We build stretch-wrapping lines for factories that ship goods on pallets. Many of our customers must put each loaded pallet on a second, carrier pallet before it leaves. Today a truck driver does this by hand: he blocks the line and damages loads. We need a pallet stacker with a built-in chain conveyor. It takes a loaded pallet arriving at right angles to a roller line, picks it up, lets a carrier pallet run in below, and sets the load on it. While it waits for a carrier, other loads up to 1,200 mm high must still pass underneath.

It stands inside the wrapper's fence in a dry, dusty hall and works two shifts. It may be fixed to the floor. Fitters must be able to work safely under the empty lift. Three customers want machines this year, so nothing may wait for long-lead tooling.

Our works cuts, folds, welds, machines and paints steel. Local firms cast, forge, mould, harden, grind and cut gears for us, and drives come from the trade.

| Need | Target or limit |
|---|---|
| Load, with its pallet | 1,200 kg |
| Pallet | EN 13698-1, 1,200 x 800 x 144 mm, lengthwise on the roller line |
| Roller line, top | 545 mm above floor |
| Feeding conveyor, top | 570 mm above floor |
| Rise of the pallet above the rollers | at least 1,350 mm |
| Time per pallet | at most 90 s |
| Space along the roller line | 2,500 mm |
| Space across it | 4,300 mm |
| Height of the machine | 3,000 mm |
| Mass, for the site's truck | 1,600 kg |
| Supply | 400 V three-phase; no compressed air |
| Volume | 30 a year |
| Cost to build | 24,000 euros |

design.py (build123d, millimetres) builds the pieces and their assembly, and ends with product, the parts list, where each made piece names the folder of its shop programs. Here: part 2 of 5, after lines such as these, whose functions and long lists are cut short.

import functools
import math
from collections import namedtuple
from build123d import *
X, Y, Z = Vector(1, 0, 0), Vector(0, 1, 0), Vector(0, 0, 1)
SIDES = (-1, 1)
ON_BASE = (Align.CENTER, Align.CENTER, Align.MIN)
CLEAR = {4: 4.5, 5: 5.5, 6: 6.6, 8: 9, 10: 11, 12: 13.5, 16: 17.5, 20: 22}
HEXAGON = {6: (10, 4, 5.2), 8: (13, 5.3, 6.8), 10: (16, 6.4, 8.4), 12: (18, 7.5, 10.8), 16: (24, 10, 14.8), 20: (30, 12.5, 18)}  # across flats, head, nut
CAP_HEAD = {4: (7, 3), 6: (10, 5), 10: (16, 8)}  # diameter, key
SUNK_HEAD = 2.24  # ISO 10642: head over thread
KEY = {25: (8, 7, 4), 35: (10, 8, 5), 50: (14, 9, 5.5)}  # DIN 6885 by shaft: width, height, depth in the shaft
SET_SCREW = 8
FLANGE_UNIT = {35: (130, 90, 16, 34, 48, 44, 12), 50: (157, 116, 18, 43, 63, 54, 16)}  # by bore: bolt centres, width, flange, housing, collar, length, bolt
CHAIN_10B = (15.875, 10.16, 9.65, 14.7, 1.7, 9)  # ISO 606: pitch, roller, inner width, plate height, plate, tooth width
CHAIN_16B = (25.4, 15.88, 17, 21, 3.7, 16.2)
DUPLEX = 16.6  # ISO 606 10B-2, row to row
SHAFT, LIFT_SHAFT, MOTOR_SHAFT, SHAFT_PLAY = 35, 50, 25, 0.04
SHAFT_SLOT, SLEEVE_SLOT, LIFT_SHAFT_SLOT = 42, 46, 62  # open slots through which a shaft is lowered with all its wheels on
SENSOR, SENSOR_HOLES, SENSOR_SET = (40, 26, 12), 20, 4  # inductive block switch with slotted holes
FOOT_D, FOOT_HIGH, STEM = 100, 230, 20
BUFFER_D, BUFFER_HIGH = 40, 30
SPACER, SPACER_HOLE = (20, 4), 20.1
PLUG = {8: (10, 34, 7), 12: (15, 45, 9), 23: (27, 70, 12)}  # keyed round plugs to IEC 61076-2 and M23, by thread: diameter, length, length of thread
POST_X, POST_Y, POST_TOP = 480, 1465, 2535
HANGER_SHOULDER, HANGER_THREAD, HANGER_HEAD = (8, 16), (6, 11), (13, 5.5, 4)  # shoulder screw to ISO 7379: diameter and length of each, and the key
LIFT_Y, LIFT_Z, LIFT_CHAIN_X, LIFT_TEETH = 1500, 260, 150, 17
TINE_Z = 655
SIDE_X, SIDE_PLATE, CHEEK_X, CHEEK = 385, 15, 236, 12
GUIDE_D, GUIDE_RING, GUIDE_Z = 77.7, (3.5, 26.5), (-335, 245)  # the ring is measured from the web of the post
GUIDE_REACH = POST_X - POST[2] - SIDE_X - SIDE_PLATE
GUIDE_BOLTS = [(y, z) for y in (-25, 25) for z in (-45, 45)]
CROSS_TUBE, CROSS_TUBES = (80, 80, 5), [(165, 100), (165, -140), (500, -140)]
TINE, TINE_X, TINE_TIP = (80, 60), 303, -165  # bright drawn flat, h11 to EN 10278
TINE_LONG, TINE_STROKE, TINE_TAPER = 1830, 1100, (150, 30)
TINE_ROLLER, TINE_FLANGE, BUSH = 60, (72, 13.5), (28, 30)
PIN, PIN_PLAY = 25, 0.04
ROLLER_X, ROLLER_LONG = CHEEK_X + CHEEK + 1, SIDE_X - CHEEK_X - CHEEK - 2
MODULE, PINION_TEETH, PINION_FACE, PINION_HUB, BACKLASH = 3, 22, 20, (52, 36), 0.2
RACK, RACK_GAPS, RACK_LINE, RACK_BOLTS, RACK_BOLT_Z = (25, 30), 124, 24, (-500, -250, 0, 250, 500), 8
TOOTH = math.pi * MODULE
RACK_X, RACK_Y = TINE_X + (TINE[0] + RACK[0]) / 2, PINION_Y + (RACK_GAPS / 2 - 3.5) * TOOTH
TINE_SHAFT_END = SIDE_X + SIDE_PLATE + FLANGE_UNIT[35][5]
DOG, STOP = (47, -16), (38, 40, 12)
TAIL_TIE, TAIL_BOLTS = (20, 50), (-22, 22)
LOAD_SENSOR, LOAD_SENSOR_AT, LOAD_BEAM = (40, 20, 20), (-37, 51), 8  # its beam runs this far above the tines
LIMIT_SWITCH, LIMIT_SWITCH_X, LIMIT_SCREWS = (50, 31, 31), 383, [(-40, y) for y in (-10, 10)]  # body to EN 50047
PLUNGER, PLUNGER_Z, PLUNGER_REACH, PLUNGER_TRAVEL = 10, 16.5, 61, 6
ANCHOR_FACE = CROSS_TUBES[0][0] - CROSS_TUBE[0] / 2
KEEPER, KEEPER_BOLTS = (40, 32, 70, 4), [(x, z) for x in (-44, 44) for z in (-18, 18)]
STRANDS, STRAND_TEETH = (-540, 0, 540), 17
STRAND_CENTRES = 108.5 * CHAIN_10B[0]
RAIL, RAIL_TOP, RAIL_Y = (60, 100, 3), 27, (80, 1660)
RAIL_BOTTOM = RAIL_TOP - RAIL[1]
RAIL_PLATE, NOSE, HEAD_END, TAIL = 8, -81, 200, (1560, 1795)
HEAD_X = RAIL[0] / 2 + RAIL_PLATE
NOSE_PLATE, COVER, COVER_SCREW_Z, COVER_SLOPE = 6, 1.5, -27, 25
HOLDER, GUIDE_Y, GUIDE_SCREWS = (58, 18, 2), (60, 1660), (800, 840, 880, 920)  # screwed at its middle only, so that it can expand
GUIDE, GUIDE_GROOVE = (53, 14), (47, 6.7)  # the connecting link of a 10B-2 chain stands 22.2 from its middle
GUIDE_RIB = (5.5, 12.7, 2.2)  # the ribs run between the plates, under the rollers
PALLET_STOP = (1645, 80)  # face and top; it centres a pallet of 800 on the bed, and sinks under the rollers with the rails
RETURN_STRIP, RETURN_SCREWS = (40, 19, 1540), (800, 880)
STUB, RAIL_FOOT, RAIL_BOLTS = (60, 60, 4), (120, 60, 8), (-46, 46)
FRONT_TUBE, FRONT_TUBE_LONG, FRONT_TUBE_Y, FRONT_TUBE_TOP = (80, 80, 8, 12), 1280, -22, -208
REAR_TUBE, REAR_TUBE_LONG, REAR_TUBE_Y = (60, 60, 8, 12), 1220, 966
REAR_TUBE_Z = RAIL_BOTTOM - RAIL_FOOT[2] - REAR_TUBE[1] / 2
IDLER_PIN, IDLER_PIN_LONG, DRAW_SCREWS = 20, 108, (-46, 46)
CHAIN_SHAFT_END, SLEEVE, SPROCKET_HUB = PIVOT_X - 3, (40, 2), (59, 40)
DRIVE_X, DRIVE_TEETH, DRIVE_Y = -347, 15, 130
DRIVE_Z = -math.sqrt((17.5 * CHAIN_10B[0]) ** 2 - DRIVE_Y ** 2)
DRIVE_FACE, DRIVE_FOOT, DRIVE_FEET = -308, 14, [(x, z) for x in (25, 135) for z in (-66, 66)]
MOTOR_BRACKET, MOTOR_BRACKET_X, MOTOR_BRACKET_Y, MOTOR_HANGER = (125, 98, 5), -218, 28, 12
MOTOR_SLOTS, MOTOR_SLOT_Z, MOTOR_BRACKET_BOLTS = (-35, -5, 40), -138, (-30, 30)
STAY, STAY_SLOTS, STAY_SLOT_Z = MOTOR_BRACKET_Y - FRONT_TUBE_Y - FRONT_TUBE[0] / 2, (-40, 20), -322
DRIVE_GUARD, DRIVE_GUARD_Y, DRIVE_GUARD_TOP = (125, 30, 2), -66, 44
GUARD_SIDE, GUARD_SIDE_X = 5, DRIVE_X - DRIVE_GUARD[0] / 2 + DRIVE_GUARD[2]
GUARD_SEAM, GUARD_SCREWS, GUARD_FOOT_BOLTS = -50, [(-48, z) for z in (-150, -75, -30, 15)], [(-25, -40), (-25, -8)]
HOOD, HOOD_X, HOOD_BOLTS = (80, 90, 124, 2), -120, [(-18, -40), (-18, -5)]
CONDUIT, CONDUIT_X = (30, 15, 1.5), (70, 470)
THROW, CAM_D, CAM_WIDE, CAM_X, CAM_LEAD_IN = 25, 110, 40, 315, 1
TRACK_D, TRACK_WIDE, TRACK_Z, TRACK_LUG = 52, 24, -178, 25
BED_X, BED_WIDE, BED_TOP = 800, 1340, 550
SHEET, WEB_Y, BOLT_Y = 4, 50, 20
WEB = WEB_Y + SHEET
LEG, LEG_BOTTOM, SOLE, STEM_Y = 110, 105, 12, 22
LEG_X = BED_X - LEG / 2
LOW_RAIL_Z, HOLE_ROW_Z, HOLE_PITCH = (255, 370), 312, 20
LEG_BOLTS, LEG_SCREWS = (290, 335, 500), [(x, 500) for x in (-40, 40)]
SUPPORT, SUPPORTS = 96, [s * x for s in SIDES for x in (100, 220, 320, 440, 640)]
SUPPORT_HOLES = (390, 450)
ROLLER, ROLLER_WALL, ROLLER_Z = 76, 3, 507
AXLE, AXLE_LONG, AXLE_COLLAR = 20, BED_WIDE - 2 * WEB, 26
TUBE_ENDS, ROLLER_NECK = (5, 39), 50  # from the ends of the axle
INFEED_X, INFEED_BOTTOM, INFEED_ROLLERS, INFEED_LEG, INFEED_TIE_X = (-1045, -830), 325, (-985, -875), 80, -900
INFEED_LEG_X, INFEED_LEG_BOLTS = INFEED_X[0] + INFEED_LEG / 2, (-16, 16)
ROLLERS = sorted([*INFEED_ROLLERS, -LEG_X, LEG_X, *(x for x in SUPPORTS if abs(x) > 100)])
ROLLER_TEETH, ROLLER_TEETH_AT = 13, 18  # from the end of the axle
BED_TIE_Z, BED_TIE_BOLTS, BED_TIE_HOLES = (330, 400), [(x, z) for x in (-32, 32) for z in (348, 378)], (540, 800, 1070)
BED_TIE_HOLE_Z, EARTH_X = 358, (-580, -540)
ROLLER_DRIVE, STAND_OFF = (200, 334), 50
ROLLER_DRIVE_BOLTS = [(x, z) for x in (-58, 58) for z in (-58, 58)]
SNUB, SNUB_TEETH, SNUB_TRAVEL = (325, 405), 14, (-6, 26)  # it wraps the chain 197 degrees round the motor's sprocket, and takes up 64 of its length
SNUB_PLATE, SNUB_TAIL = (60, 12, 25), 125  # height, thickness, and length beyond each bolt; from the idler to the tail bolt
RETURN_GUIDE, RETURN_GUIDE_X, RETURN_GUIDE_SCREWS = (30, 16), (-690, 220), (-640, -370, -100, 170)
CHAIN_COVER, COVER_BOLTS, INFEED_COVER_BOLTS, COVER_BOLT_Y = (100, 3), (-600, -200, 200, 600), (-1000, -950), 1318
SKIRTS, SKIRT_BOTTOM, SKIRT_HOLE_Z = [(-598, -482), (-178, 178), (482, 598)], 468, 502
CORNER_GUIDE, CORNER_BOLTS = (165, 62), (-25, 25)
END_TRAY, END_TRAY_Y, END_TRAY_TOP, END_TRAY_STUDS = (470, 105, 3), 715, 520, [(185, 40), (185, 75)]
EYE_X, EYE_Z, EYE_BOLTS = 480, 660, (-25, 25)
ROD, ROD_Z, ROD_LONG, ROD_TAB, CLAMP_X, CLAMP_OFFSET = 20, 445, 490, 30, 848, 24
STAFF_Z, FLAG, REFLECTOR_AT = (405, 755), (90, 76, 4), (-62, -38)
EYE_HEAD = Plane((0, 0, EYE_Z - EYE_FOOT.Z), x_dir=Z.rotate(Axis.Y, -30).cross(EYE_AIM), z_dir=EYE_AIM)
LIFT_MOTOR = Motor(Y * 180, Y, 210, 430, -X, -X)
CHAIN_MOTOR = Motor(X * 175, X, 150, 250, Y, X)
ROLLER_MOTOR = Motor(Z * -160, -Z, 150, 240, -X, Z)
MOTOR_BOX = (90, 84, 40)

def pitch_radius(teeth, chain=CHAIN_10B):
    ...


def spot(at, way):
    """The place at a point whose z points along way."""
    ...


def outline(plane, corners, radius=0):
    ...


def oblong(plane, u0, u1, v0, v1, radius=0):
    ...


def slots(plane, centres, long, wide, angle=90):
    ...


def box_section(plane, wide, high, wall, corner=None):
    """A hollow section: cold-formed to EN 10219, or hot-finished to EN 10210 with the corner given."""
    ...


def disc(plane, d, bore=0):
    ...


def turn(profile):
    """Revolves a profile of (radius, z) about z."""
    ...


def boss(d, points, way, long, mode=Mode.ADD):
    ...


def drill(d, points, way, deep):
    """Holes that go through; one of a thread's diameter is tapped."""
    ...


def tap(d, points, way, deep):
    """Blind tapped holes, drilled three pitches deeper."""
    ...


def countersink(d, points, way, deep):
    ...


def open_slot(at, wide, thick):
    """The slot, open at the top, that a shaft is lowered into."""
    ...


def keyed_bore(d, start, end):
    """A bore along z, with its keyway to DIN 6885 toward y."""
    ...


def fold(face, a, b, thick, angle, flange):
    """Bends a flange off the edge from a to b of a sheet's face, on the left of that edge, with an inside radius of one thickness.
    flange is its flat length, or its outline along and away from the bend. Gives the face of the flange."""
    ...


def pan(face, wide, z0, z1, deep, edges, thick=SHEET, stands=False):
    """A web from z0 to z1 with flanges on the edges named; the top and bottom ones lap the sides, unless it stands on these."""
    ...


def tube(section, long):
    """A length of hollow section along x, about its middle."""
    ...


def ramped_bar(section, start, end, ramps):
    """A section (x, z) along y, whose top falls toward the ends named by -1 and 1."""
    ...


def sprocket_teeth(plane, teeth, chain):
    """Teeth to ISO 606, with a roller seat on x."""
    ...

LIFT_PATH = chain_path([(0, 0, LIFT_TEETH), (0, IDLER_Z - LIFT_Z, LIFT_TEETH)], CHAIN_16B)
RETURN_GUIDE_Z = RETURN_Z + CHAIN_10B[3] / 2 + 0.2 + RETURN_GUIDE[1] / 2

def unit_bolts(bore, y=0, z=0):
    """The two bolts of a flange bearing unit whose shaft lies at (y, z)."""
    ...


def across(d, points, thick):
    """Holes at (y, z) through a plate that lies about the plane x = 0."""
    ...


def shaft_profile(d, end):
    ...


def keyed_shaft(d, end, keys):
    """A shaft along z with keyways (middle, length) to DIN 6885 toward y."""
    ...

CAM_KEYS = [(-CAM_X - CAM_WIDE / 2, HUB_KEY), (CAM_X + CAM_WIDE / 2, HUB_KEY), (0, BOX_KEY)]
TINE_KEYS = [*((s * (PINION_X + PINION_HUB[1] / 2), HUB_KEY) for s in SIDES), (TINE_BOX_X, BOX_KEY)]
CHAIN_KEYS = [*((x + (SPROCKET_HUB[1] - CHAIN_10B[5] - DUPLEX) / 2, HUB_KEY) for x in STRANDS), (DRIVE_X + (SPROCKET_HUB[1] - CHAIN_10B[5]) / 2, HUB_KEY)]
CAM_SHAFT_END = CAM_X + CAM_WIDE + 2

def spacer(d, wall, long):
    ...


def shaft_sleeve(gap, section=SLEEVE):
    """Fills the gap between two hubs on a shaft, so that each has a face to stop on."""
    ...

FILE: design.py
def make_chain_comb():
    """A straight piece of sprocket that hangs the carriage on three rollers of a lift chain"""
    pitch, roller = CHAIN_16B[:2]
    line, level = LIFT_Y + pitch_radius(LIFT_TEETH, CHAIN_16B) - POST_Y - ANCHOR_FACE, TINE_Z + CROSS_TUBES[0][1] - LIFT_Z
    nearest = min((p.Y - level for p in LIFT_PATH[0] if p.X > 0), key=abs)
    seats = [nearest + k * pitch for k in (-1, 0, 1)]
    with BuildPart() as comb:
        extrude(oblong(Plane.YZ, line - roller / 2, 0, seats[0] - pitch + roller / 2 + 0.5, seats[-1] + pitch - roller / 2 - 0.5), SIDE_PLATE / 2, both=True)
        extrude(slots(Plane.YZ, [(line - roller / 2, z) for z in seats], 2 * roller + 0.3, roller + 0.3, 0), SIDE_PLATE, both=True, mode=Mode.SUBTRACT)
    return comb.part


def make_chain_keeper():
    """Holds the chain in its comb"""
    wide, deep, high, thick = KEEPER
    face, u = Plane((0, -deep - thick, 0), x_dir=-X, z_dir=Y), wide / 2 - thick
    with BuildPart() as keeper:
        extrude(oblong(face, -u, u, -high / 2, high / 2), thick, dir=Y)
        for a, b in (((-u, -high / 2), (-u, high / 2)), ((u, high / 2), (u, -high / 2))):
            wall = fold(face, a, b, thick, 90, deep - 3 * thick)
            fold(wall, (0, deep - 3 * thick), (high, deep - 3 * thick), thick, -90, 28)
        drill(CLEAR[6], [(x, 0, z) for x, z in KEEPER_BOLTS], -Y, thick)
    return keeper.part


TINE_ROLLER_PROFILE = [(TINE_ROLLER / 2 - 1, ROLLER_LONG), (TINE_ROLLER / 2, ROLLER_LONG - 1), (TINE_ROLLER / 2, TINE_FLANGE[1]), (TINE_FLANGE[0] / 2 - 1, TINE_FLANGE[1]),
                       (TINE_FLANGE[0] / 2, TINE_FLANGE[1] - 1), (TINE_FLANGE[0] / 2, 1), (TINE_FLANGE[0] / 2 - 1, 0)]
TINE_ROLLER_BORE = [(BUSH[0] / 2 + 0.5, 0), (BUSH[0] / 2, 0.5), (BUSH[0] / 2, ROLLER_LONG - 0.5), (BUSH[0] / 2 + 0.5, ROLLER_LONG)]


def make_tine_roller():
    with BuildPart() as roller:
        turn(TINE_ROLLER_PROFILE + TINE_ROLLER_BORE)
    return roller.part


ROLLER_GRIP, PIN_RADIUS = SIDE_X + SIDE_PLATE - CHEEK_X, (PIN - PIN_PLAY) / 2
PIN_PROFILE = [(0, ROLLER_GRIP + 0.5), (PIN_RADIUS - 1, ROLLER_GRIP + 0.5), (PIN_RADIUS, ROLLER_GRIP - 0.5), (PIN_RADIUS, 0), (16, 0), (16, -4.5), (15.5, -5), (0, -5)]


def make_roller_pin():
    with BuildPart() as pin:
        turn(PIN_PROFILE)
        tap(10, [(0, 0, ROLLER_GRIP + 0.5)], -Z, 20)
    return pin.part


def tine(side):
    """Along y from its tip; the rack and the stop dog sit on the outer side. It is left bare where the rollers run."""
    (wide, high), (long, rise) = TINE, TINE_TAPER
    with BuildPart() as bar:
        extrude(outline(Plane.YZ, [(0, rise - high / 2), (long, -high / 2), (TINE_LONG, -high / 2), (TINE_LONG, high / 2), (0, high / 2)]), wide / 2, both=True)
        tap(8, [(side * wide / 2, RACK_Y + y - TINE_TIP, RACK_BOLT_Z) for y in RACK_BOLTS], X * -side, 18)
        tap(10, [(side * wide / 2, DOG[0] - TINE_TIP, DOG[1])], X * -side, 20)
        tap(12, [(x, TINE_LONG, 0) for x in TAIL_BOLTS], -Y, 24)
    return bar.part


def make_left_tine():
    return tine(-1)


def make_right_tine():
    return tine(1)


def make_tail_tie():
    thick, high = TAIL_TIE
    with BuildPart() as tie:
        extrude(oblong(Plane.YZ, 0, thick, -high / 2, high / 2), TINE_X + TINE[0] / 2, both=True)
        drill(CLEAR[12], [(s * TINE_X + x, 0, 0) for s in SIDES for x in TAIL_BOLTS], Y, thick)
    return tie.part


def make_rack():
    """Along y, with its pitch line at z = 0"""
    slope, half, long = math.tan(math.radians(20)), TOOTH / 4 + BACKLASH / 2, RACK_GAPS * TOOTH
    gap = [(-half - MODULE * slope, MODULE), (-half + 1.25 * MODULE * slope, -1.25 * MODULE), (half - 1.25 * MODULE * slope, -1.25 * MODULE), (half + MODULE * slope, MODULE)]
    teeth = [((k + 0.5) * TOOTH - long / 2 + y, z) for k in range(RACK_GAPS) for y, z in gap]
    with BuildPart() as rack:
        extrude(outline(Plane.YZ, [(long / 2, MODULE), (long / 2, MODULE - RACK[1]), (-long / 2, MODULE - RACK[1]), (-long / 2, MODULE), *teeth]), RACK[0] / 2, both=True)
        countersink(8, [(RACK[0] / 2, y, RACK_BOLT_Z - RACK_LINE) for y in RACK_BOLTS], -X, RACK[0])
    return rack.part


PINION_TIP = MODULE * (PINION_TEETH + 2) / 2
PINION_PROFILE = [(PINION_HUB[0] / 2 - 0.5, 0), (PINION_HUB[0] / 2, 0.5), (PINION_HUB[0] / 2, PINION_HUB[1] - PINION_FACE), (PINION_TIP, PINION_HUB[1] - PINION_FACE), (PINION_TIP, PINION_HUB[1])]


def hub_bore(long):
    return [(SHAFT / 2 + 0.5, long), (SHAFT / 2, long - 0.5), (SHAFT / 2, 0.5), (SHAFT / 2 + 0.5, 0)]


def make_pinion():
    """Involute teeth, one of them on y"""
    pitch, angle = MODULE * PINION_TEETH / 2, math.radians(20)
    base, root = pitch * math.cos(angle), pitch - 1.25 * MODULE
    involute = lambda a: math.tan(a) - a
    half = lambda r: (TOOTH / 2 - BACKLASH) / 2 / pitch + involute(angle) - involute(math.acos(min(1, base / r)))
    on = lambda r, a: (r * math.sin(a), r * math.cos(a))
    radii = [base + (PINION_TIP + 0.5 - base) * f for f in (0, 0.1, 0.3, 0.55, 0.8, 1)]
    step = math.tau / PINION_TEETH
    with BuildPart() as pinion:
        turn(PINION_PROFILE + hub_bore(PINION_HUB[1]))
        with BuildSketch(Plane.XY.offset(PINION_HUB[1]), mode=Mode.PRIVATE) as gap:
            with BuildLine():
                left, right = Spline(*[on(r, half(r)) for r in radii]), Spline(*[on(r, step - half(r)) for r in radii])
                Polyline(left @ 0, on(root, half(base)), on(root, step - half(base)), right @ 0)
                Line(left @ 1, right @ 1)
            make_face()
        extrude([gap.sketch.face().rotate(Axis.Z, 360 * k / PINION_TEETH) for k in range(PINION_TEETH)], PINION_FACE, dir=-Z, mode=Mode.SUBTRACT)
        keyed_bore(SHAFT, 0, PINION_HUB[1])
        drill(SET_SCREW, [(0, 0, (PINION_HUB[1] - PINION_FACE) / 2)], -Y, PINION_HUB[0] / 2)
    return pinion.part


def make_tine_shaft():
    return keyed_shaft(SHAFT, TINE_SHAFT_END, TINE_KEYS)


# Chain frame


def make_front_tube():
    top = lambda points: [(x, y - FRONT_TUBE_Y, FRONT_TUBE[1] / 2) for x, y in points]
    with BuildPart() as cross:
        tube(FRONT_TUBE, FRONT_TUBE_LONG)
        drill(8, top([(x + dx, FRONT_TUBE_Y) for x in STRANDS for dx in RAIL_BOLTS] + [(MOTOR_BRACKET_X + x, FRONT_TUBE_Y) for x in MOTOR_BRACKET_BOLTS]), -Z, FRONT_TUBE[2])
        drill(6, top([(GUARD_SIDE_X + x, y) for x, y in GUARD_FOOT_BOLTS] + [(HOOD_X + x, y) for x, y in HOOD_BOLTS]), -Z, FRONT_TUBE[2])
    return cross.part


def make_conduit():
    with BuildPart() as conduit:
        tube(CONDUIT, CONDUIT_X[1] - CONDUIT_X[0])
    return conduit.part


def make_rear_tube():
    with BuildPart() as cross:
        tube(REAR_TUBE, REAR_TUBE_LONG)
        drill(8, [(x + dx, 0, REAR_TUBE[1] / 2) for x in STRANDS for dx in RAIL_BOLTS], -Z, REAR_TUBE[2])
    return cross.part


def make_track_lug():
    """Its lower end stays inside the circle of its roller, clear of the eccentric"""
    top = REAR_TUBE_Z - REAR_TUBE[1] / 2 - TRACK_Z
    with BuildPart() as lug:
        extrude(outline(Plane.YZ, [(-10, -21), (10, -21), (22, -8), (22, top), (-22, top), (-22, -8)]), TRACK_LUG / 2, both=True)
        across(20.1, [(0, 0)], TRACK_LUG)
    return lug.part


def make_rail():
    """Along y, about the chain shaft."""
    with BuildPart() as rail:
        extrude(box_section(Plane((0, RAIL_Y[1], RAIL_TOP - RAIL[1] / 2), x_dir=X, z_dir=-Y), *RAIL), RAIL_Y[1] - RAIL_Y[0])
        drill(4, [(0, y, RAIL_TOP) for y in GUIDE_SCREWS], -Z, RAIL[2])
        drill(CLEAR[6], [(0, y, RAIL_BOTTOM) for y in RETURN_SCREWS], Z, RAIL[2])
    return rail.part


def make_guide_holder():
    wide, high, thick = HOLDER
    with BuildPart() as holder:
        pan(Plane((0, sum(GUIDE_Y) / 2, 0), x_dir=Y, z_dir=Z), GUIDE_Y[1] - GUIDE_Y[0], -wide / 2, wide / 2, high, ("top", "bottom"), thick)
        drill(CLEAR[4], [(0, y, 0) for y in GUIDE_SCREWS], Z, thick)
    return holder.part


GUIDE_HALF = [(GUIDE[0] / 2 - 2, 0), (GUIDE[0] / 2, 2), (GUIDE[0] / 2, GUIDE[1]), (GUIDE_GROOVE[0] / 2, GUIDE[1]), (GUIDE_GROOVE[0] / 2, GUIDE_GROOVE[1]),
              *((u, GUIDE_GROOVE[1] + up * GUIDE_RIB[2]) for u, up in ((GUIDE_RIB[1], 0), (GUIDE_RIB[1], 1), (GUIDE_RIB[0], 1), (GUIDE_RIB[0], 0)))]
GUIDE_SECTION = GUIDE_HALF + [(-u, v) for u, v in GUIDE_HALF[::-1]]


def make_chain_guide():
    with BuildPart() as guide:
        ramped_bar(GUIDE_SECTION, *GUIDE_Y, SIDES)
        countersink(4, [(0, y, GUIDE_GROOVE[1]) for y in GUIDE_SCREWS], -Z, GUIDE_GROOVE[1])
    return guide.part


def make_return_strip():
    wide, high, long = RETURN_STRIP
    with BuildPart() as strip:
        extrude(oblong(Plane.XZ.offset((long - sum(RAIL_Y)) / 2), -wide / 2, wide / 2, 0, high), long, dir=Y)
        drill(6, [(0, y, 0) for y in RETURN_SCREWS], Z, high)
    return strip.part


HEAD_TOP = RAIL_TOP + HOLDER[1]
NOSE_TOP = 27


def make_head_plate():
    run = (HEAD_TOP - NOSE_TOP) / math.tan(math.radians(COVER_SLOPE))
    with BuildPart() as plate:
        extrude(outline(Plane.YZ, [(NOSE, RAIL_BOTTOM), (HEAD_END - 60, RAIL_BOTTOM), (HEAD_END, -30), (HEAD_END, HEAD_TOP), (NOSE + run, HEAD_TOP), (NOSE, NOSE_TOP)]), RAIL_PLATE / 2, both=True)
        open_slot((0, 0), SHAFT_SLOT, RAIL_PLATE)
        across(CLEAR[12], unit_bolts(SHAFT), RAIL_PLATE)
    return plate.part


def make_head_floor():
    with BuildPart() as floor:
        extrude(oblong(Plane.XY, -HEAD_X, HEAD_X, NOSE, 30, 2), RAIL_PLATE)
    return floor.part


def make_nose_plate():
    with BuildPart() as plate:
        extrude(oblong(Plane.XZ, -RAIL[0] / 2, RAIL[0] / 2, RAIL_BOTTOM, 10), NOSE_PLATE, dir=Y)
        drill(6, [(0, 0, COVER_SCREW_Z)], Y, NOSE_PLATE)
    return plate.part


def make_sprocket_cover():
    face = Plane((0, -COVER, 0), x_dir=-X, z_dir=Y)
    with BuildPart() as cover:
        extrude(oblong(face, -HEAD_X, HEAD_X, COVER_SCREW_Z - 11, NOSE_TOP), COVER, dir=Y)
        fold(face, (-HEAD_X, NOSE_TOP), (HEAD_X, NOSE_TOP), COVER, 90 - COVER_SLOPE, 40)
        drill(CLEAR[6], [(0, 0, COVER_SCREW_Z)], -Y, COVER)
    return cover.part


def make_tail_plate():
    """Its horn stops the pallet, and the slot lets the idler be drawn back to tension the chain"""
    start, end, stop = (y - STRAND_CENTRES for y in (*TAIL, PALLET_STOP[0]))
    horn = [(stop + 65, 35), (stop + 20, PALLET_STOP[1]), (stop, PALLET_STOP[1]), (stop, 35)]
    with BuildPart() as plate:
        extrude(outline(Plane.YZ, [(start, -60), (end - 30, -60), (end, -25), (end, 25), (end - 10, 35), *horn, (start + 30, 35), (start, 15)]), RAIL_PLATE / 2, both=True)
        extrude(slots(Plane.YZ, [(4, 0)], IDLER_PIN + 24, IDLER_PIN + 0.4, 0), RAIL_PLATE, both=True, mode=Mode.SUBTRACT)
    return plate.part


def make_draw_bar():
    with BuildPart() as bar:
        extrude(oblong(Plane.XZ, -57, 57, -18, 18, 5), RAIL_PLATE, dir=Y)
        drill(CLEAR[8], [(x, 0, 0) for x in DRAW_SCREWS], Y, RAIL_PLATE)
    return bar.part


def make_take_up_pin():
    with BuildPart() as pin:
        turn(shaft_profile(IDLER_PIN, IDLER_PIN_LONG / 2))
        drill(8, [(-IDLER_PIN / 2, 0, z) for z in DRAW_SCREWS], X, IDLER_PIN)
    return pin.part


STUB_Z = (FRONT_TUBE_TOP + RAIL_FOOT[2], RAIL_BOTTOM - RAIL_PLATE)


def make_stub():
    with BuildPart() as stub:
        tube(STUB, STUB_Z[1] - STUB_Z[0])
    return stub.part


def make_rail_foot():
    long, wide, thick = RAIL_FOOT
    with BuildPart() as foot:
        extrude(oblong(Plane.XY, -long / 2, long / 2, -wide / 2 - 4, wide / 2 + 4, 5), thick)
        drill(CLEAR[8], [(x, 0, 0) for x in RAIL_BOLTS], Z, thick)
    return foot.part


def make_chain_shaft():
    return keyed_shaft(SHAFT, CHAIN_SHAFT_END, CHAIN_KEYS)


RAIL_BEARINGS = [(STRANDS[0] + HEAD_X, 1), (STRANDS[1] - HEAD_X, -1), (STRANDS[2] - HEAD_X, -1)]  # face, and the way that the unit points
SLEEVES = [(RAIL_BEARINGS[0][0] + FLANGE_UNIT[SHAFT][5], CHAIN_KEYS[3][0] - SPROCKET_HUB[1] / 2), (CHAIN_KEYS[3][0] + SPROCKET_HUB[1] / 2, RAIL_BEARINGS[1][0] - FLANGE_UNIT[SHAFT][5]),
           (CHAIN_KEYS[1][0] + SPROCKET_HUB[1] / 2, RAIL_BEARINGS[2][0] - FLANGE_UNIT[SHAFT][5])]


def make_short_sleeve():
    return shaft_sleeve(SLEEVES[0])


def make_middle_sleeve():
    return shaft_sleeve(SLEEVES[1])


def make_long_sleeve():
    return shaft_sleeve(SLEEVES[2])


def make_motor_bracket():
    wide, high, thick = MOTOR_BRACKET
    face = Plane.XZ
    with BuildPart() as bracket:
        extrude(oblong(face, -wide / 2, wide / 2, 2 * thick, high), thick, dir=-Y)
        fold(face, (wide / 2, 2 * thick), (-wide / 2, 2 * thick), thick, 90, 64)
        extrude(slots(face, [(x, MOTOR_SLOT_Z - FRONT_TUBE_TOP) for x in MOTOR_SLOTS], 34, CLEAR[10]), thick, dir=-Y, mode=Mode.SUBTRACT)
        drill(CLEAR[8], [(x, FRONT_TUBE_Y - MOTOR_BRACKET_Y, 0) for x in MOTOR_BRACKET_BOLTS], Z, thick)
    return bracket.part


def make_motor_stay():
    """Welded behind the front tube; it takes the pull of the drive chain off the bracket"""
    with BuildPart() as stay:
        extrude(oblong(Plane.XZ, -MOTOR_BRACKET[0] / 2, MOTOR_BRACKET[0] / 2 - 15, STAY_SLOT_Z - 29, FRONT_TUBE_TOP - 8, 5), STAY, dir=-Y)
        extrude(slots(Plane.XZ, [(x, STAY_SLOT_Z) for x in STAY_SLOTS], 34, CLEAR[10]), STAY, dir=-Y, mode=Mode.SUBTRACT)
    return stay.part


def make_motor_hanger():
    """Slides down the slots of its bracket and stay to tension the drive chain"""
    holes = [(DRIVE_FACE + x - MOTOR_BRACKET_X, DRIVE_Z + z) for x, z in DRIVE_FEET] + [(x, MOTOR_SLOT_Z) for x in MOTOR_SLOTS[::2]] + [(x, STAY_SLOT_Z) for x in STAY_SLOTS]
    with BuildPart() as hanger:
        extrude(outline(Plane.XZ, [(-85, -340), (65, -340), (65, -118), (-60, -118), (-85, -165)], 6), MOTOR_HANGER, dir=Y)
        drill(10, [(x, 0, z) for x, z in holes], Y, MOTOR_HANGER)
    return hanger.part


GUARD_FACE, GUARD_HALF = Plane((0, DRIVE_GUARD_Y, 0), x_dir=-X, z_dir=Y), DRIVE_GUARD[0] / 2 - 2 * DRIVE_GUARD[2]


def guard_sides(low, top):
    wide, deep, thick = DRIVE_GUARD
    fold(GUARD_FACE, (-GUARD_HALF, low), (-GUARD_HALF, top), thick, 90, deep - 2 * thick)
    fold(GUARD_FACE, (GUARD_HALF, top), (GUARD_HALF, low), thick, 90, deep - 2 * thick)
    drill(CLEAR[5], [(-wide / 2, y, z) for y, z in GUARD_SCREWS if low < z < top], X, thick)


def make_drive_guard():
    thick, u = DRIVE_GUARD[2], GUARD_HALF
    roof, lap = 108, 2 * thick
    top = DRIVE_GUARD_TOP - lap
    with BuildPart() as guard:
        extrude(oblong(GUARD_FACE, -u, u, GUARD_SEAM, top), thick, dir=Y)
        guard_sides(GUARD_SEAM, top)
        lid = fold(GUARD_FACE, (-u, top), (u, top), thick, 90, [(-lap, 0), (2 * u + lap, 0), (2 * u + lap, roof), (-lap, roof)])
        fold(lid, (-lap, roof), (2 * u + lap, roof), thick, 62, 170)
        extrude(oblong(lid, u - 21, u + 21, 14, roof - 10, 3), thick, dir=lid.z_dir, mode=Mode.SUBTRACT)
    return guard.part


def make_guard_front():
    thick, u, low, top = DRIVE_GUARD[2], GUARD_HALF, FRONT_TUBE_TOP + 14, GUARD_SEAM - 1
    with BuildPart() as front:
        extrude(outline(GUARD_FACE, [(thick - u, FRONT_TUBE_TOP), (u - thick, FRONT_TUBE_TOP), (u - thick, low), (u, low), (u, top), (-u, top), (-u, low), (thick - u, low)]), thick, dir=Y)
        guard_sides(low, top)
    return front.part


def make_guard_side():
    face, low = Plane.YZ, FRONT_TUBE_TOP + 2 * GUARD_SIDE
    with BuildPart() as side:
        corners = [(-58, low), (10, low), (10, low + 6), (24, low + 6), (95, -305), (160, -305), (185, -235), (46, 38), (-58, 38)]
        extrude(outline(face, corners), GUARD_SIDE, dir=X)
        fold(face, (10, low), (-58, low), GUARD_SIDE, -90, 36)
        open_slot((0, 0), SHAFT_SLOT + 4, 2 * GUARD_SIDE)
        drill(5, [(0, y, z) for y, z in GUARD_SCREWS], X, GUARD_SIDE)
        drill(CLEAR[6], [(x, y, FRONT_TUBE_TOP) for x, y in GUARD_FOOT_BOLTS], Z, GUARD_SIDE)
    return side.part


def make_hood():
    wide, long, high, thick = HOOD
    face, bend, front = Plane.YZ, 2 * thick, -56
    start, end = front + bend, front + long
    with BuildPart() as hood:
        extrude(oblong(face, start, end, bend, high - bend), thick, dir=X)
        fold(face, (end, bend), (start, bend), thick, -90, 26)
        roof = fold(face, (start, high - bend), (end, high - bend), thick, 90, wide - bend)
        fold(roof, (0, 0), (0, wide - bend), thick, 90, [(0, 0), (wide - bend, 0), (wide - bend, 12), (18, 62), (0, 62)])
        drill(CLEAR[6], [(x, y, 0) for x, y in HOOD_BOLTS], Z, thick)
    return hood.part


def make_eccentric_shaft():
    return keyed_shaft(SHAFT, CAM_SHAFT_END, CAM_KEYS)


CAM_PROFILE = [(0, 0), (CAM_D / 2 - 1, 0), (CAM_D / 2, 1), (CAM_D / 2, CAM_WIDE - 1), (CAM_D / 2 - 1, CAM_WIDE), (0, CAM_WIDE)]


def make_eccentric():
    """About its bore, with the lobe toward y"""
    with BuildPart() as cam:
        revolve(outline(Plane.XZ.offset(-THROW), CAM_PROFILE), Axis((0, THROW, 0), Z))
        revolve(outline(Plane.XZ, [(0, 0), (SHAFT / 2 + CAM_LEAD_IN, 0), (0, SHAFT / 2 + CAM_LEAD_IN)]), Axis.Z, mode=Mode.SUBTRACT)
        keyed_bore(SHAFT, 0, CAM_WIDE)
        drill(SET_SCREW, [(0, 0, CAM_WIDE / 2)], -Y, CAM_D / 2)
    return cam.part


# Roller bed. Its side pieces are trays that open outward, with the web at WEB from the edge of the bed.

OUTWARD = Plane((0, WEB, 0), x_dir=X, z_dir=-Y)


def web_holes(d, points):
    drill(d, [(x, WEB, z) for x, z in points], -Y, SHEET)


def make_leg():
    with BuildPart() as leg:
        pan(OUTWARD, LEG, LEG_BOTTOM, BED_TOP, WEB, ("top", "bottom", "sides"), stands=True)
        web_holes(CLEAR[10], [(0, ROLLER_Z)])
        web_holes(CLEAR[8], BED_TIE_BOLTS)
        web_holes(8, LEG_SCREWS)  # for the joining plate of the next conveyor
        drill(CLEAR[8], [(-LEG / 2, BOLT_Y, z) for z in (*LEG_BOLTS, ROD_Z - ROD_TAB)], X, LEG)
        drill(ROD + 0.5, [(-LEG / 2, BOLT_Y, ROD_Z)], X, LEG)
        drill(CLEAR[STEM], [(0, STEM_Y, LEG_BOTTOM)], Z, SHEET)
        drill(CLEAR[6], [(x, BED_WIDE - COVER_BOLT_Y, BED_TOP) for x in CORNER_BOLTS], -Z, SHEET)
    return leg.part


def make_leg_sole():
    """Spreads the load of a foot to the sides of its leg."""
    with BuildPart() as sole:
        extrude(oblong(Plane.XY, -LEG / 2, LEG / 2, -STEM_Y, WEB - STEM_Y, 4), SOLE)
        drill(CLEAR[STEM], [(0, 0, 0)], Z, SOLE)
    return sole.part


SIDE_LONG = 2 * (BED_X - LEG)
HOLE_ROW = [k * HOLE_PITCH for k in range(-33, 34)]


def make_low_rail():
    with BuildPart() as rail:
        pan(Plane((0, WEB_Y, 0), x_dir=X, z_dir=-Y), SIDE_LONG, *LOW_RAIL_Z, WEB_Y, ("top", "bottom", "sides"))
        drill(CLEAR[8], [(x, WEB_Y, HOLE_ROW_Z) for x in HOLE_ROW], -Y, SHEET)
        drill(CLEAR[8], [(-SIDE_LONG / 2, BOLT_Y, z) for z in LEG_BOLTS[:2]], X, SIDE_LONG)
    return rail.part


def make_roller_support():
    """Its sides stand on the low rail, and its tail is bolted behind it."""
    u, low, top, reach = SUPPORT / 2 - 2 * SHEET, LOW_RAIL_Z[1], BED_TOP - 2 * SHEET, WEB - 2 * SHEET
    tail, end = u - SHEET, HOLE_ROW_Z - 16
    with BuildPart() as support:
        extrude(outline(OUTWARD, [(-tail, end), (tail, end), (tail, low), (u, low), (u, top), (-u, top), (-u, low), (-tail, low)]), SHEET, dir=-Y)
        fold(OUTWARD, (-u, low), (-u, top), SHEET, 90, reach)
        fold(OUTWARD, (u, top), (u, low), SHEET, 90, reach)
        fold(OUTWARD, (-u, top), (u, top), SHEET, 90, [(-2 * SHEET, 0), (SUPPORT - 2 * SHEET, 0), (SUPPORT - 2 * SHEET, reach), (-2 * SHEET, reach)])
        web_holes(CLEAR[10], [(0, ROLLER_Z)])
        web_holes(CLEAR[8], [(s * HOLE_PITCH, HOLE_ROW_Z) for s in SIDES])
        across(CLEAR[6], [(BOLT_Y, z) for z in SUPPORT_HOLES], SUPPORT)
    return support.part


def make_rear_frame():
    """Drawn as seen from behind the bed."""
    axles = [x for x in ROLLERS if abs(x) < SIDE_LONG / 2]
    drive = [(x - ROLLER_DRIVE[0], ROLLER_DRIVE[1] + z) for x, z in ROLLER_DRIVE_BOLTS]
    with BuildPart() as frame:
        pan(OUTWARD, SIDE_LONG, LOW_RAIL_Z[0], BED_TOP, WEB, ("top", "bottom", "sides"))
        web_holes(CLEAR[10], [(x, ROLLER_Z) for x in axles])
        web_holes(CLEAR[8], [(x, HOLE_ROW_Z) for x in HOLE_ROW[1::2] if abs(x + ROLLER_DRIVE[0]) > 90])
        web_holes(CLEAR[10], drive)
        web_holes(CLEAR[12], [(-SNUB[0] - SNUB_TAIL, SNUB[1])])
        extrude(slots(OUTWARD, [(-SNUB[0] - sum(SNUB_TRAVEL) / 2, SNUB[1])], CLEAR[16] + SNUB_TRAVEL[1] - SNUB_TRAVEL[0], CLEAR[16], 0), SHEET, dir=-Y, mode=Mode.SUBTRACT)
        extrude(slots(OUTWARD, [(-x, RETURN_GUIDE_Z) for x in RETURN_GUIDE_SCREWS], CLEAR[6] + 5, CLEAR[6], 0), SHEET, dir=-Y, mode=Mode.SUBTRACT)
        drill(CLEAR[8], [(-SIDE_LONG / 2, BOLT_Y, z) for z in LEG_BOLTS[::2]], X, SIDE_LONG)
        drill(CLEAR[6], [(-x, BED_WIDE - COVER_BOLT_Y, BED_TOP) for x in (*COVER_BOLTS, *(EYE_X + x for x in EYE_BOLTS))], -Z, SHEET)
    return frame.part


def make_snub_plate():
    """Slides with the snub idler behind the rear frame, and holds its bolt square against the pull of the chain"""
    (high, thick, end), (back, forth) = SNUB_PLATE, SNUB_TRAVEL
    with BuildPart() as plate:
        extrude(oblong(Plane.XY, -end, SNUB_TAIL - back + end, -high / 2, high / 2, 6), thick)
        drill(CLEAR[16], [(0, 0, 0)], Z, thick)
        extrude(slots(Plane.XY, [(SNUB_TAIL - (back + forth) / 2, 0)], CLEAR[12] + forth - back, CLEAR[12], 0), thick, mode=Mode.SUBTRACT)
    return plate.part


def make_return_guide():
    """Holds the returning roller chain down, clear of the sprockets. Along y from its nose, with its running face up."""
    (wide, high), (start, end) = RETURN_GUIDE, RETURN_GUIDE_X
    with BuildPart() as guide:
        ramped_bar([(-wide / 2, 0), (wide / 2, 0), (wide / 2, high), (-wide / 2, high)], 0, end - start, SIDES)
        across(6, [(x - start, high / 2) for x in RETURN_GUIDE_SCREWS], wide)
    return guide.part


def make_bed_tie():
    """Along y, with its flanges down."""
    low, top = BED_TIE_Z
    with BuildPart() as tie:
        pan(Plane((0, 0, top), x_dir=X, z_dir=-Z), LEG, -AXLE_LONG / 2, AXLE_LONG / 2, top - low, ("top", "bottom", "sides"))
        drill(CLEAR[8], [(x, -AXLE_LONG / 2, z) for x, z in BED_TIE_BOLTS], Y, AXLE_LONG)
        drill(CLEAR[8], [(-LEG / 2, y - BED_WIDE / 2, BED_TIE_HOLE_Z) for y in BED_TIE_HOLES], X, LEG)
    return tie.part


def infeed_side(hand):
    """hand is 1 at the front of the bed and -1 at its back."""
    along = lambda x: hand * (x - sum(INFEED_X) / 2)
    with BuildPart() as side:
        pan(OUTWARD, INFEED_X[1] - INFEED_X[0], INFEED_BOTTOM, BED_TOP, WEB, ("top", "bottom"))
        web_holes(CLEAR[10], [(along(x), ROLLER_Z) for x in INFEED_ROLLERS])
        web_holes(CLEAR[8], [(along(INFEED_TIE_X + x), z) for x, z in BED_TIE_BOLTS])
        drill(CLEAR[8], [(along(INFEED_LEG_X + x), BOLT_Y, INFEED_BOTTOM) for x in INFEED_LEG_BOLTS], Z, SHEET)
        drill(CLEAR[8], [(along(x), BOLT_Y, INFEED_BOTTOM) for x in range(INFEED_X[0] + INFEED_LEG + 5, INFEED_X[1], HOLE_PITCH)], Z, SHEET)
        if hand < 0:
            drill(CLEAR[6], [(along(x), BED_WIDE - COVER_BOLT_Y, BED_TOP) for x in INFEED_COVER_BOLTS], -Z, SHEET)
    return side.part


def make_infeed_front():
    return infeed_side(1)


def make_infeed_back():
    return infeed_side(-1)


def make_infeed_leg():
    with BuildPart() as leg:
        pan(OUTWARD, INFEED_LEG, LEG_BOTTOM, INFEED_BOTTOM, WEB, ("top", "bottom", "sides"))
        drill(CLEAR[STEM], [(0, STEM_Y, LEG_BOTTOM)], Z, SHEET)
        drill(CLEAR[8], [(x, BOLT_Y, INFEED_BOTTOM) for x in INFEED_LEG_BOLTS], -Z, SHEET)
    return leg.part


LINK_LONG = -BED_X - INFEED_TIE_X - LEG / 2


def make_infeed_link():
    return spacer(*SPACER, LINK_LONG)


def make_stand_off():
    return spacer(*SPACER, STAND_OFF)


def chain_cover(start, end, bolts, skirts=()):
    """Lies over the sprockets, and keeps the chain down on them; its skirts close the wide gaps between the rollers."""
    wide, thick = CHAIN_COVER
    edge = 2 * thick - wide
    with BuildPart() as cover:
        extrude(oblong(Plane.XY, start, end, edge, 0, 3), thick)
        drill(CLEAR[6], [(x, COVER_BOLT_Y - BED_WIDE, 0) for x in bolts], Z, thick)
        for left, right in skirts:
            fold(Plane.XY, (right, edge), (left, edge), thick, -90, BED_TOP - SKIRT_BOTTOM - thick)
            drill(CLEAR[6], [(x, -wide, SKIRT_HOLE_Z - BED_TOP) for x in HOLE_ROW if left + 10 < x < right - 10], Y, thick)
    return cover.part


def make_chain_cover():
    return chain_cover(-BED_X, BED_X, [*COVER_BOLTS, *(EYE_X + x for x in EYE_BOLTS), *(LEG_X + x for x in CORNER_BOLTS)], SKIRTS)


def make_infeed_cover():
    return chain_cover(0, INFEED_X[1] - INFEED_X[0], [x - INFEED_X[0] for x in INFEED_COVER_BOLTS])

def make_corner_guide():
    (long, high), thick = CORNER_GUIDE, CHAIN_COVER[1]
    with BuildPart() as guide:
        extrude(outline(Plane.XZ, [(-long, 2 * thick), (0, 2 * thick), (0, 18), (14 - long, high), (-long, high)]), thick, dir=-Y)
        fold(Plane.XZ, (0, 2 * thick), (-long, 2 * thick), thick, 90, 30)
        drill(CLEAR[6], [(x - LEG / 2, COVER_BOLT_Y - BED_WIDE, 0) for x in CORNER_BOLTS], Z, thick)
    return guide.part


def make_end_tray():
    """Along y, with its top at z = 0 and its back at x = 0."""
    long, wide, thick = END_TRAY
    face, bend, v = Plane((0, 0, 0), x_dir=X, z_dir=-Z), 2 * thick, long / 2 - 2 * thick
    reach = wide - bend
    with BuildPart() as tray:
        extrude(oblong(face, bend, wide, -v, v), thick, dir=-Z)
        fold(face, (bend, -v), (bend, v), thick, 90, END_TRAY_TOP - BED_TIE_HOLE_Z + 10)
        fold(face, (bend, v), (wide, v), thick, 90, [(0, 0), (reach, 0), (reach, 14), (20, 45), (0, 45)])
        fold(face, (wide, -v), (bend, -v), thick, 90, [(0, 0), (reach, 0), (reach, 45), (reach - 20, 45), (0, 14)])
        drill(CLEAR[8], [(0, y - END_TRAY_Y, BED_TIE_HOLE_Z - END_TRAY_TOP) for y in BED_TIE_HOLES[:2]], X, thick)
        drill(CLEAR[6], [(x, y, 0) for y, x in END_TRAY_STUDS], -Z, thick)
    return tray.part


def make_reflector_rod():
    """Passes through both sides of a leg."""
    with BuildPart() as rod:
        extrude(disc(Plane.XY, ROD), ROD_LONG / 2, both=True)
    return rod.part


def make_rod_tab():
    """Keeps the reflector rod from turning and sliding"""
    with BuildPart() as tab:
        extrude(oblong(Plane.YZ, -16, 16, -ROD_TAB - 14, 16, 6), SHEET / 2, both=True)
        across(SPACER_HOLE, [(0, 0)], SHEET)
        across(CLEAR[8], [(0, -ROD_TAB)], SHEET)
    return tab.part


def make_reflector_staff():
    with BuildPart() as staff:
        extrude(disc(Plane.XY, ROD), (STAFF_Z[1] - STAFF_Z[0]) / 2, both=True)
    return staff.part


def make_reflector_flag():
    wide, high, thick = FLAG
    with BuildPart() as flag:
        extrude(oblong(Plane.XZ, 8 - wide, 8, -high, 0, 6), thick, dir=-Y)
        drill(4, [(REFLECTOR_AT[0], 0, REFLECTOR_AT[1])], -Y, thick)
    return flag.part


# Bought parts


def hexagon(d, high):
    flats = HEXAGON[d][0]
    corner = flats / math.sqrt(3)
    with BuildSketch() as sketch:
        RegularPolygon(corner, 6)
    extrude(sketch.sketch, high)


def shank(d, long):
    turn([(0, 0), (d / 2, 0), (d / 2, 0.6 - long), (d / 2 - 0.6, -long), (0, -long)])


def socket(flats, top, deep):
    with BuildSketch(Plane.XY.offset(top)) as sketch:
        RegularPolygon(flats / 2, 6, major_radius=False)
    extrude(sketch.sketch, -deep, mode=Mode.SUBTRACT)


NUTS = ("ISO4032", "ISO4035", "ISO7040")  # plain, thin, self-locking


@functools.cache
def make_screw(name):
    """A screw or nut by its standard name."""
    standard, size = name.split(" M")
    d, long = (*map(float, size.split("x")), 0)[:2]
    with BuildPart() as screw:
        if standard == "ISO4017":
            hexagon(d, HEXAGON[d][1])
            shank(d, long)
        elif standard in NUTS:
            high = d / 2 if standard == "ISO4035" else HEXAGON[d][2]
            hexagon(d, high)
            if standard == "ISO7040":
                turn([(0, high), (0.47 * HEXAGON[d][0], high), (0.4 * HEXAGON[d][0], high + 0.3 * d), (0, high + 0.3 * d)])
            drill(d, [(0, 0, 0)], Z, 2 * d)
        elif standard == "ISO4762":
            boss(CAP_HEAD[d][0], [(0, 0, 0)], Z, d)
            shank(d, long)
            socket(CAP_HEAD[d][1], d, 0.55 * d)
        elif standard == "ISO7380":
            rim = (0.95 if d < 6 else 0.875) * d
            turn([(0, 0), (rim, 0), (rim, 0.08 * d), (0.82 * rim, 0.32 * d), (0.38 * d, 0.55 * d), (0, 0.55 * d)])
            shank(d, long)
            socket(2 * d / 3, 0.55 * d, 0.35 * d)
        elif standard == "ISO10642":
            turn([(0, 0), (SUNK_HEAD * d / 2, 0), (0, -SUNK_HEAD * d / 2)])
            shank(d, long)
            socket(0.6 * d, 0, 0.4 * d)
        else:
            shank(d, long)
            socket(d / 2, 0, 0.4 * d)
    return screw.part


def make_hanger_bolt():
    """A shoulder screw, with the face of its shoulder at z = 0."""
    (d, long), (head, high, key) = HANGER_SHOULDER, HANGER_HEAD
    with BuildPart() as screw:
        shank(*HANGER_THREAD)
        boss(d, [(0, 0, 0)], Z, long)
        boss(head, [(0, 0, long)], Z, high)
        socket(key, long + high, 0.6 * high)
    return screw.part


def make_washer(bore, d, thick):
    with BuildPart() as washer:
        extrude(disc(Plane.XY, d, bore), thick)
    return washer.part


def make_key(d, long):
    """DIN 6885 A, as it lies in a shaft along z."""
    wide, high, sunk = KEY[d]
    with BuildPart() as key:
        extrude(slots(Plane((0, d / 2 - sunk, 0), x_dir=Z, z_dir=Y), [(0, 0)], long, wide, 0), high, dir=Y)
    return key.part


def make_foot():
    r = FOOT_D / 2
    with BuildPart() as foot:
        turn([(0, 0), (r, 0), (r, 6), (r - 8, 12), (20, 18), (15, 30), (STEM / 2, 30), (STEM / 2, FOOT_HIGH - 1), (STEM / 2 - 1, FOOT_HIGH), (0, FOOT_HIGH)])
        drill(CLEAR[12], [(s * 33, 0, 0) for s in SIDES], Z, 20)  # floor anchors
    return foot.part


def make_buffer():
    with BuildPart() as buffer:
        turn([(0, 0), (BUFFER_D / 2, 0), (BUFFER_D / 2, BUFFER_HIGH - 4), (BUFFER_D / 2 - 4, BUFFER_HIGH), (0, BUFFER_HIGH)])
        shank(10, 16)
    return buffer.part


def make_bearing_housing(bore):
    centres, wide, flange, high, collar, _, bolt = FLANGE_UNIT[bore]
    ear, r = bolt + 2, wide / 2
    lean = math.asin((r - ear) / (centres / 2))
    side = [(r * math.sin(lean), r * math.cos(lean)), (centres / 2 + ear * math.sin(lean), ear * math.cos(lean))]
    half = side + [(u, -v) for u, v in side[::-1]]
    with BuildPart() as housing:
        extrude(outline(Plane.XY, half + [(-u, -v) for u, v in half]), flange, dir=Z)
        boss(2 * ear, [(u, 0, 0) for u, _ in unit_bolts(bore)], Z, flange)
        turn([(0, 0), (r, 0), (r, flange), (r - 2, high - 4), (r - 6, high), (0, high)])
        drill(collar + 0.1, [(0, 0, 0)], Z, high)
        drill(CLEAR[bolt], [(u, 0, 0) for u, _ in unit_bolts(bore)], Z, flange)
    return housing.part


def make_bearing_insert(bore):
    collar, long = FLANGE_UNIT[bore][4:6]
    with BuildPart() as insert:
        extrude(disc(Plane.XY.offset(2), collar, bore), long - 2)
        drill(SET_SCREW, [(0, 0, long - 5)], -Y, collar)
    return insert.part


def make_sprocket(teeth, chain, rows, bore, hub):
    """With finished bore and keyway; its teeth lie about z = 0, with a seat over the keyway."""
    wide = chain[5]
    start = -(wide + DUPLEX * (rows - 1)) / 2
    with BuildPart() as sprocket:
        for k in range(rows):
            extrude(sprocket_teeth(Plane((0, 0, start + k * DUPLEX), x_dir=Y, z_dir=Z), teeth, chain), wide, dir=Z)
        boss(hub[0], [(0, 0, start)], Z, hub[1])
        keyed_bore(bore, start, start + hub[1])
        drill(SET_SCREW, [(0, 0, start + hub[1] - 7)], -Y, hub[0] / 2)
    return sprocket.part


def make_idler(teeth, chain, rows, sleeve, hub):
    with BuildPart() as idler:
        for k in range(rows):
            extrude(sprocket_teeth(Plane.XY.offset((k - (rows - 1) / 2) * DUPLEX), teeth, chain), chain[5] / 2, both=True)
        extrude(disc(Plane.XY, hub[0]), hub[1] / 2, both=True)
        drill(sleeve + 0.1, [(0, 0, -hub[1] / 2)], Z, hub[1])
    return idler.part


def make_chain(path, chain, rows=1):
    """A closed roller chain with straight plates, about the plane z = 0; its inner plates are drawn as one band"""
    (rollers, wraps), (_, roller, inner, high, plate, _) = path, chain
    half = (inner + DUPLEX * (rows - 1)) / 2

    def loop(offset):
        on = lambda c, r, a: c + Vector(math.cos(a), math.sin(a)) * (r + offset)
        edges = []
        for (c, r, start, end), after in zip(wraps, wraps[1:] + wraps[:1]):
            edges += [Edge.make_three_point_arc(on(c, r, start), on(c, r, (start + end) / 2), on(c, r, end)), Edge.make_line(on(c, r, end), on(*after[:3]))]
        return Wire(edges)

    band = Face(loop(high / 2), [loop(-high / 2)])
    layers = [(-half - plate, plate), (half, plate)] + [(inner / 2 - DUPLEX / 2, DUPLEX - inner)] * (rows - 1)
    bands = [Solid.extrude(band.moved(Pos(0, 0, z)), Z * thick) for z, thick in layers]
    barrels = [Solid.make_cylinder(roller / 2, inner, Plane((p.X, p.Y, k * DUPLEX - half))) for p in rollers for k in range(rows)]
    links = []
    for a, b in zip(rollers[::2], rollers[1::2]):
        along, side = (b - a).normalized() * high * 0.42, (b - a).normalized().cross(Z) * high * 0.42
        face = Face(Wire.make_polygon([a - along - side, b + along - side, b + along + side, a - along + side]))
        links += [Solid.extrude(face.moved(Pos(0, 0, s * (half + plate))), Z * s * plate) for s in SIDES]
    return Part(bands[0].fuse(*bands[1:], *barrels, *links).solids())


def motor_socket(motor):
    """On its terminal box, pointing out."""
    _, way, d, long, box_way, plug_way = motor
    reach = MOTOR_BOX[2 if plug_way == box_way else 0 if plug_way.dot(way) else 1] / 2
    return spot(motor.flange + way * 0.3 * long + box_way * (d + MOTOR_BOX[2]) / 2 + plug_way * reach, plug_way)


def plug_socket(d, place):
    with Locations(place):
        Cylinder(d / 2, PLUG[d][2], align=ON_BASE)


def add_motor(motor):
    """A fan-cooled three-phase motor from its flange on, with its terminal box and socket."""
    at, way, d, long, box_way, _ = motor
    place, r, (u, v, high) = Plane(at, x_dir=box_way, z_dir=way), d / 2, MOTOR_BOX
    profile = [(0, 0), (r, 0), (r, 12), (r - 12, 16), (r - 12, 0.62 * long), (r, 0.62 * long), (r, long - 16), (r - 16, long), (0, long)]
    revolve(outline(Plane(at, x_dir=place.x_dir, z_dir=-place.y_dir), profile), Axis(at, way))
    with BuildSketch(place.offset(22)) as fins:
        with PolarLocations(r - 9, 16):
            Rectangle(14, 4)
    extrude(fins.sketch, 0.62 * long - 22)
    extrude(oblong(Plane(place.from_local_coords((0, 0, 0.3 * long)), x_dir=way, z_dir=box_way), -u / 2, u / 2, -v / 2, v / 2, 8), r + high, dir=box_way)
    plug_socket(23, motor_socket(motor))


ENCODER_SOCKET = spot(LIFT_MOTOR.flange + Y * (LIFT_MOTOR.long - 50) - X * (LIFT_MOTOR.d / 2 + 3), -X)
SENSOR_SOCKET = spot((SENSOR[0] / 2, 0, SENSOR[2] / 2), X)
LOAD_SOCKET = spot((LOAD_SENSOR[0] / 2, 0, LOAD_SENSOR[2] / 2), X)
LIMIT_SOCKET = spot((-LIMIT_SWITCH[0], 0, PLUNGER_Z), -X)
EYE_SOCKET = Location(EYE_HEAD) * spot((-1, -30, 0), -Y)


def bolt_circle(bolts, thread):
    return 2 * math.hypot(*bolts[0]) + 2.5 * thread


def angle_gearmotor(wide, size, bolts, thread, bore, motor, neck=0, encoder=None):
    """A right-angle gearmotor with its hollow shaft along x; size is (y0, y1, z0, z1)."""
    with BuildPart() as case:
        extrude(oblong(Plane.YZ, *size, 22), wide / 2 - 8, both=True)
        extrude(disc(Plane.YZ, bolt_circle(bolts, thread)), wide / 2, both=True)
        if neck:
            boss(neck, [motor.flange], -Z, motor.flange.Z - size[3])
        add_motor(motor)
        if encoder:
            boss(24, [encoder.position], X, 10)
            plug_socket(12, encoder)
        drill(bore + 15.1, [(-wide / 2, 0, 0)], X, wide)
        drill(bore + 30.1, [(-wide / 4 - 0.05, 0, 0)], X, wide / 2 + 0.1)
        for s in SIDES:
            drill(thread, [(s * wide / 2, y, z) for y, z in bolts], X * -s, 2.2 * thread)
    return case.part


def make_torque_arm(bolts, thread, bore, thick, eye, bush):
    """Bolted to the face of a gearbox at x = 0, which then floats on its shaft."""
    way, (d, _, long) = Vector(eye), bush
    with BuildPart() as arm:
        extrude(disc(Plane.YZ, bolt_circle(bolts, thread)), thick)
        extrude(slots(Plane.YZ, [way / 2], way.length + 1.6 * d, 1.6 * d, math.degrees(math.atan2(way.Y, way.X))), thick)
        boss(d + 8, [((thick - long) / 2 + 2, *eye)], X, long - 4)
        across(d, [eye], 2 * long)
        drill(bore + 20, [(0, 0, 0)], X, thick)
        drill(CLEAR[thread], [(0, y, z) for y, z in bolts], X, thick)
    return arm.part


def make_arm_bush(d, bolt, long):
    """Rubber, bonded to a steel sleeve that its bolt clamps; it is drawn in one"""
    bore, sleeve = bolt / 2 + 0.1, 0.75 * bolt
    with BuildPart() as bush:
        turn([(bore, 0), (sleeve, 0), (d / 2, 2), (d / 2, long - 2), (sleeve, long), (bore, long)])
    return bush.part


def make_hollow_shaft(bore, long):
    with BuildPart() as hollow:
        extrude(disc(Plane.XY, bore + 15), long / 2, both=True)
        extrude(disc(Plane.XY, bore + 30), long / 4, both=True)  # the shoulders between its bearings
        keyed_bore(bore, -long / 2, long / 2)
    return hollow.part


def make_chain_gearmotor():
    """On feet, with its shaft along -x from x = 0."""
    foot = MOTOR_BRACKET_Y + MOTOR_HANGER - DRIVE_Y
    with BuildPart() as case:
        extrude(oblong(Plane.YZ, foot + 4, 62, -54, 54, 20), CHAIN_MOTOR.flange.X)
        extrude(oblong(Plane.XZ.offset(-foot), 8, 152, -80, 80, 8), DRIVE_FOOT, dir=Y)
        add_motor(CHAIN_MOTOR)
        drill(MOTOR_SHAFT + 0.1, [(0, 0, 0)], X, 40)
        drill(CLEAR[10], [(x, foot, z) for x, z in DRIVE_FEET], Y, DRIVE_FOOT)
    return case.part


def make_roller_gearmotor():
    """On a flange, with its shaft along z from z = 0."""
    with BuildPart() as case:
        turn([(0, 0), (100, 0), (100, -14), (55, -14), (55, -30), (0, -30)])
        extrude(oblong(Plane.XY.offset(-30), -60, 60, -75, 62, 22), 130, dir=-Z)
        add_motor(ROLLER_MOTOR)
        drill(MOTOR_SHAFT + 0.1, [(0, 0, 0)], -Z, 40)
        drill(10, [(u, v, 0) for u, v in ROLLER_DRIVE_BOLTS], -Z, 14)
    return case.part


def make_output_shaft():
    """The shaft of a helical gearmotor with its key, along z from the face of the case."""
    with BuildPart() as shaft:
        boss(MOTOR_SHAFT, [(0, 0, -39.9)], Z, 85.9)
        with Locations((0, 0, 25)):
            add(make_key(MOTOR_SHAFT, 32))
    return shaft.part


def make_guide_stud():
    """The fixed part of a combined roller, on its flange plate, along z."""
    reach, (tip, root) = GUIDE_REACH, GUIDE_RING
    with BuildPart() as stud:
        extrude(oblong(Plane.XY, -40, 40, -60, 60, 5), 15)
        turn([(0, 15), (27, 15), (27, reach - root - 0.1), (20, reach - root - 0.1), (20, reach - tip), (12, reach - 0.3), (0, reach - 0.3)])
        drill(10, [(u, v, 0) for u, v in GUIDE_BOLTS], Z, 15)
    return stud.part


def make_ring(bore, d, start, end):
    with BuildPart() as ring:
        turn([(bore / 2, start), (d / 2 - 1, start), (d / 2, start + 1), (d / 2, end - 1), (d / 2 - 1, end), (bore / 2, end)])
    return ring.part


ROLLER_FACES = (TUBE_ENDS[0] - AXLE_LONG / 2, AXLE_LONG / 2 - 2)


def make_roller_tube():
    """A conveyor roller with its bearing housings and its sprocket, about the middle of its axle."""
    (front, back), r, shoulder, bore = ROLLER_FACES, ROLLER / 2, AXLE_LONG / 2 - TUBE_ENDS[1], AXLE / 2 + 0.05
    with BuildPart() as roller:
        extrude(sprocket_teeth(Plane.XY.offset(AXLE_LONG / 2 - ROLLER_TEETH_AT), ROLLER_TEETH, CHAIN_10B), CHAIN_10B[5] / 2, both=True)
        turn([(0, front), (r - 1, front), (r, front + 1), (r, shoulder), (ROLLER_NECK / 2, shoulder), (ROLLER_NECK / 2, back), (0, back)])
        drill(2 * bore, [(0, 0, front)], Z, back - front)
        drill(ROLLER - 2 * ROLLER_WALL, [(0, 0, front + 12)], Z, shoulder - front - 18)
    return roller.part
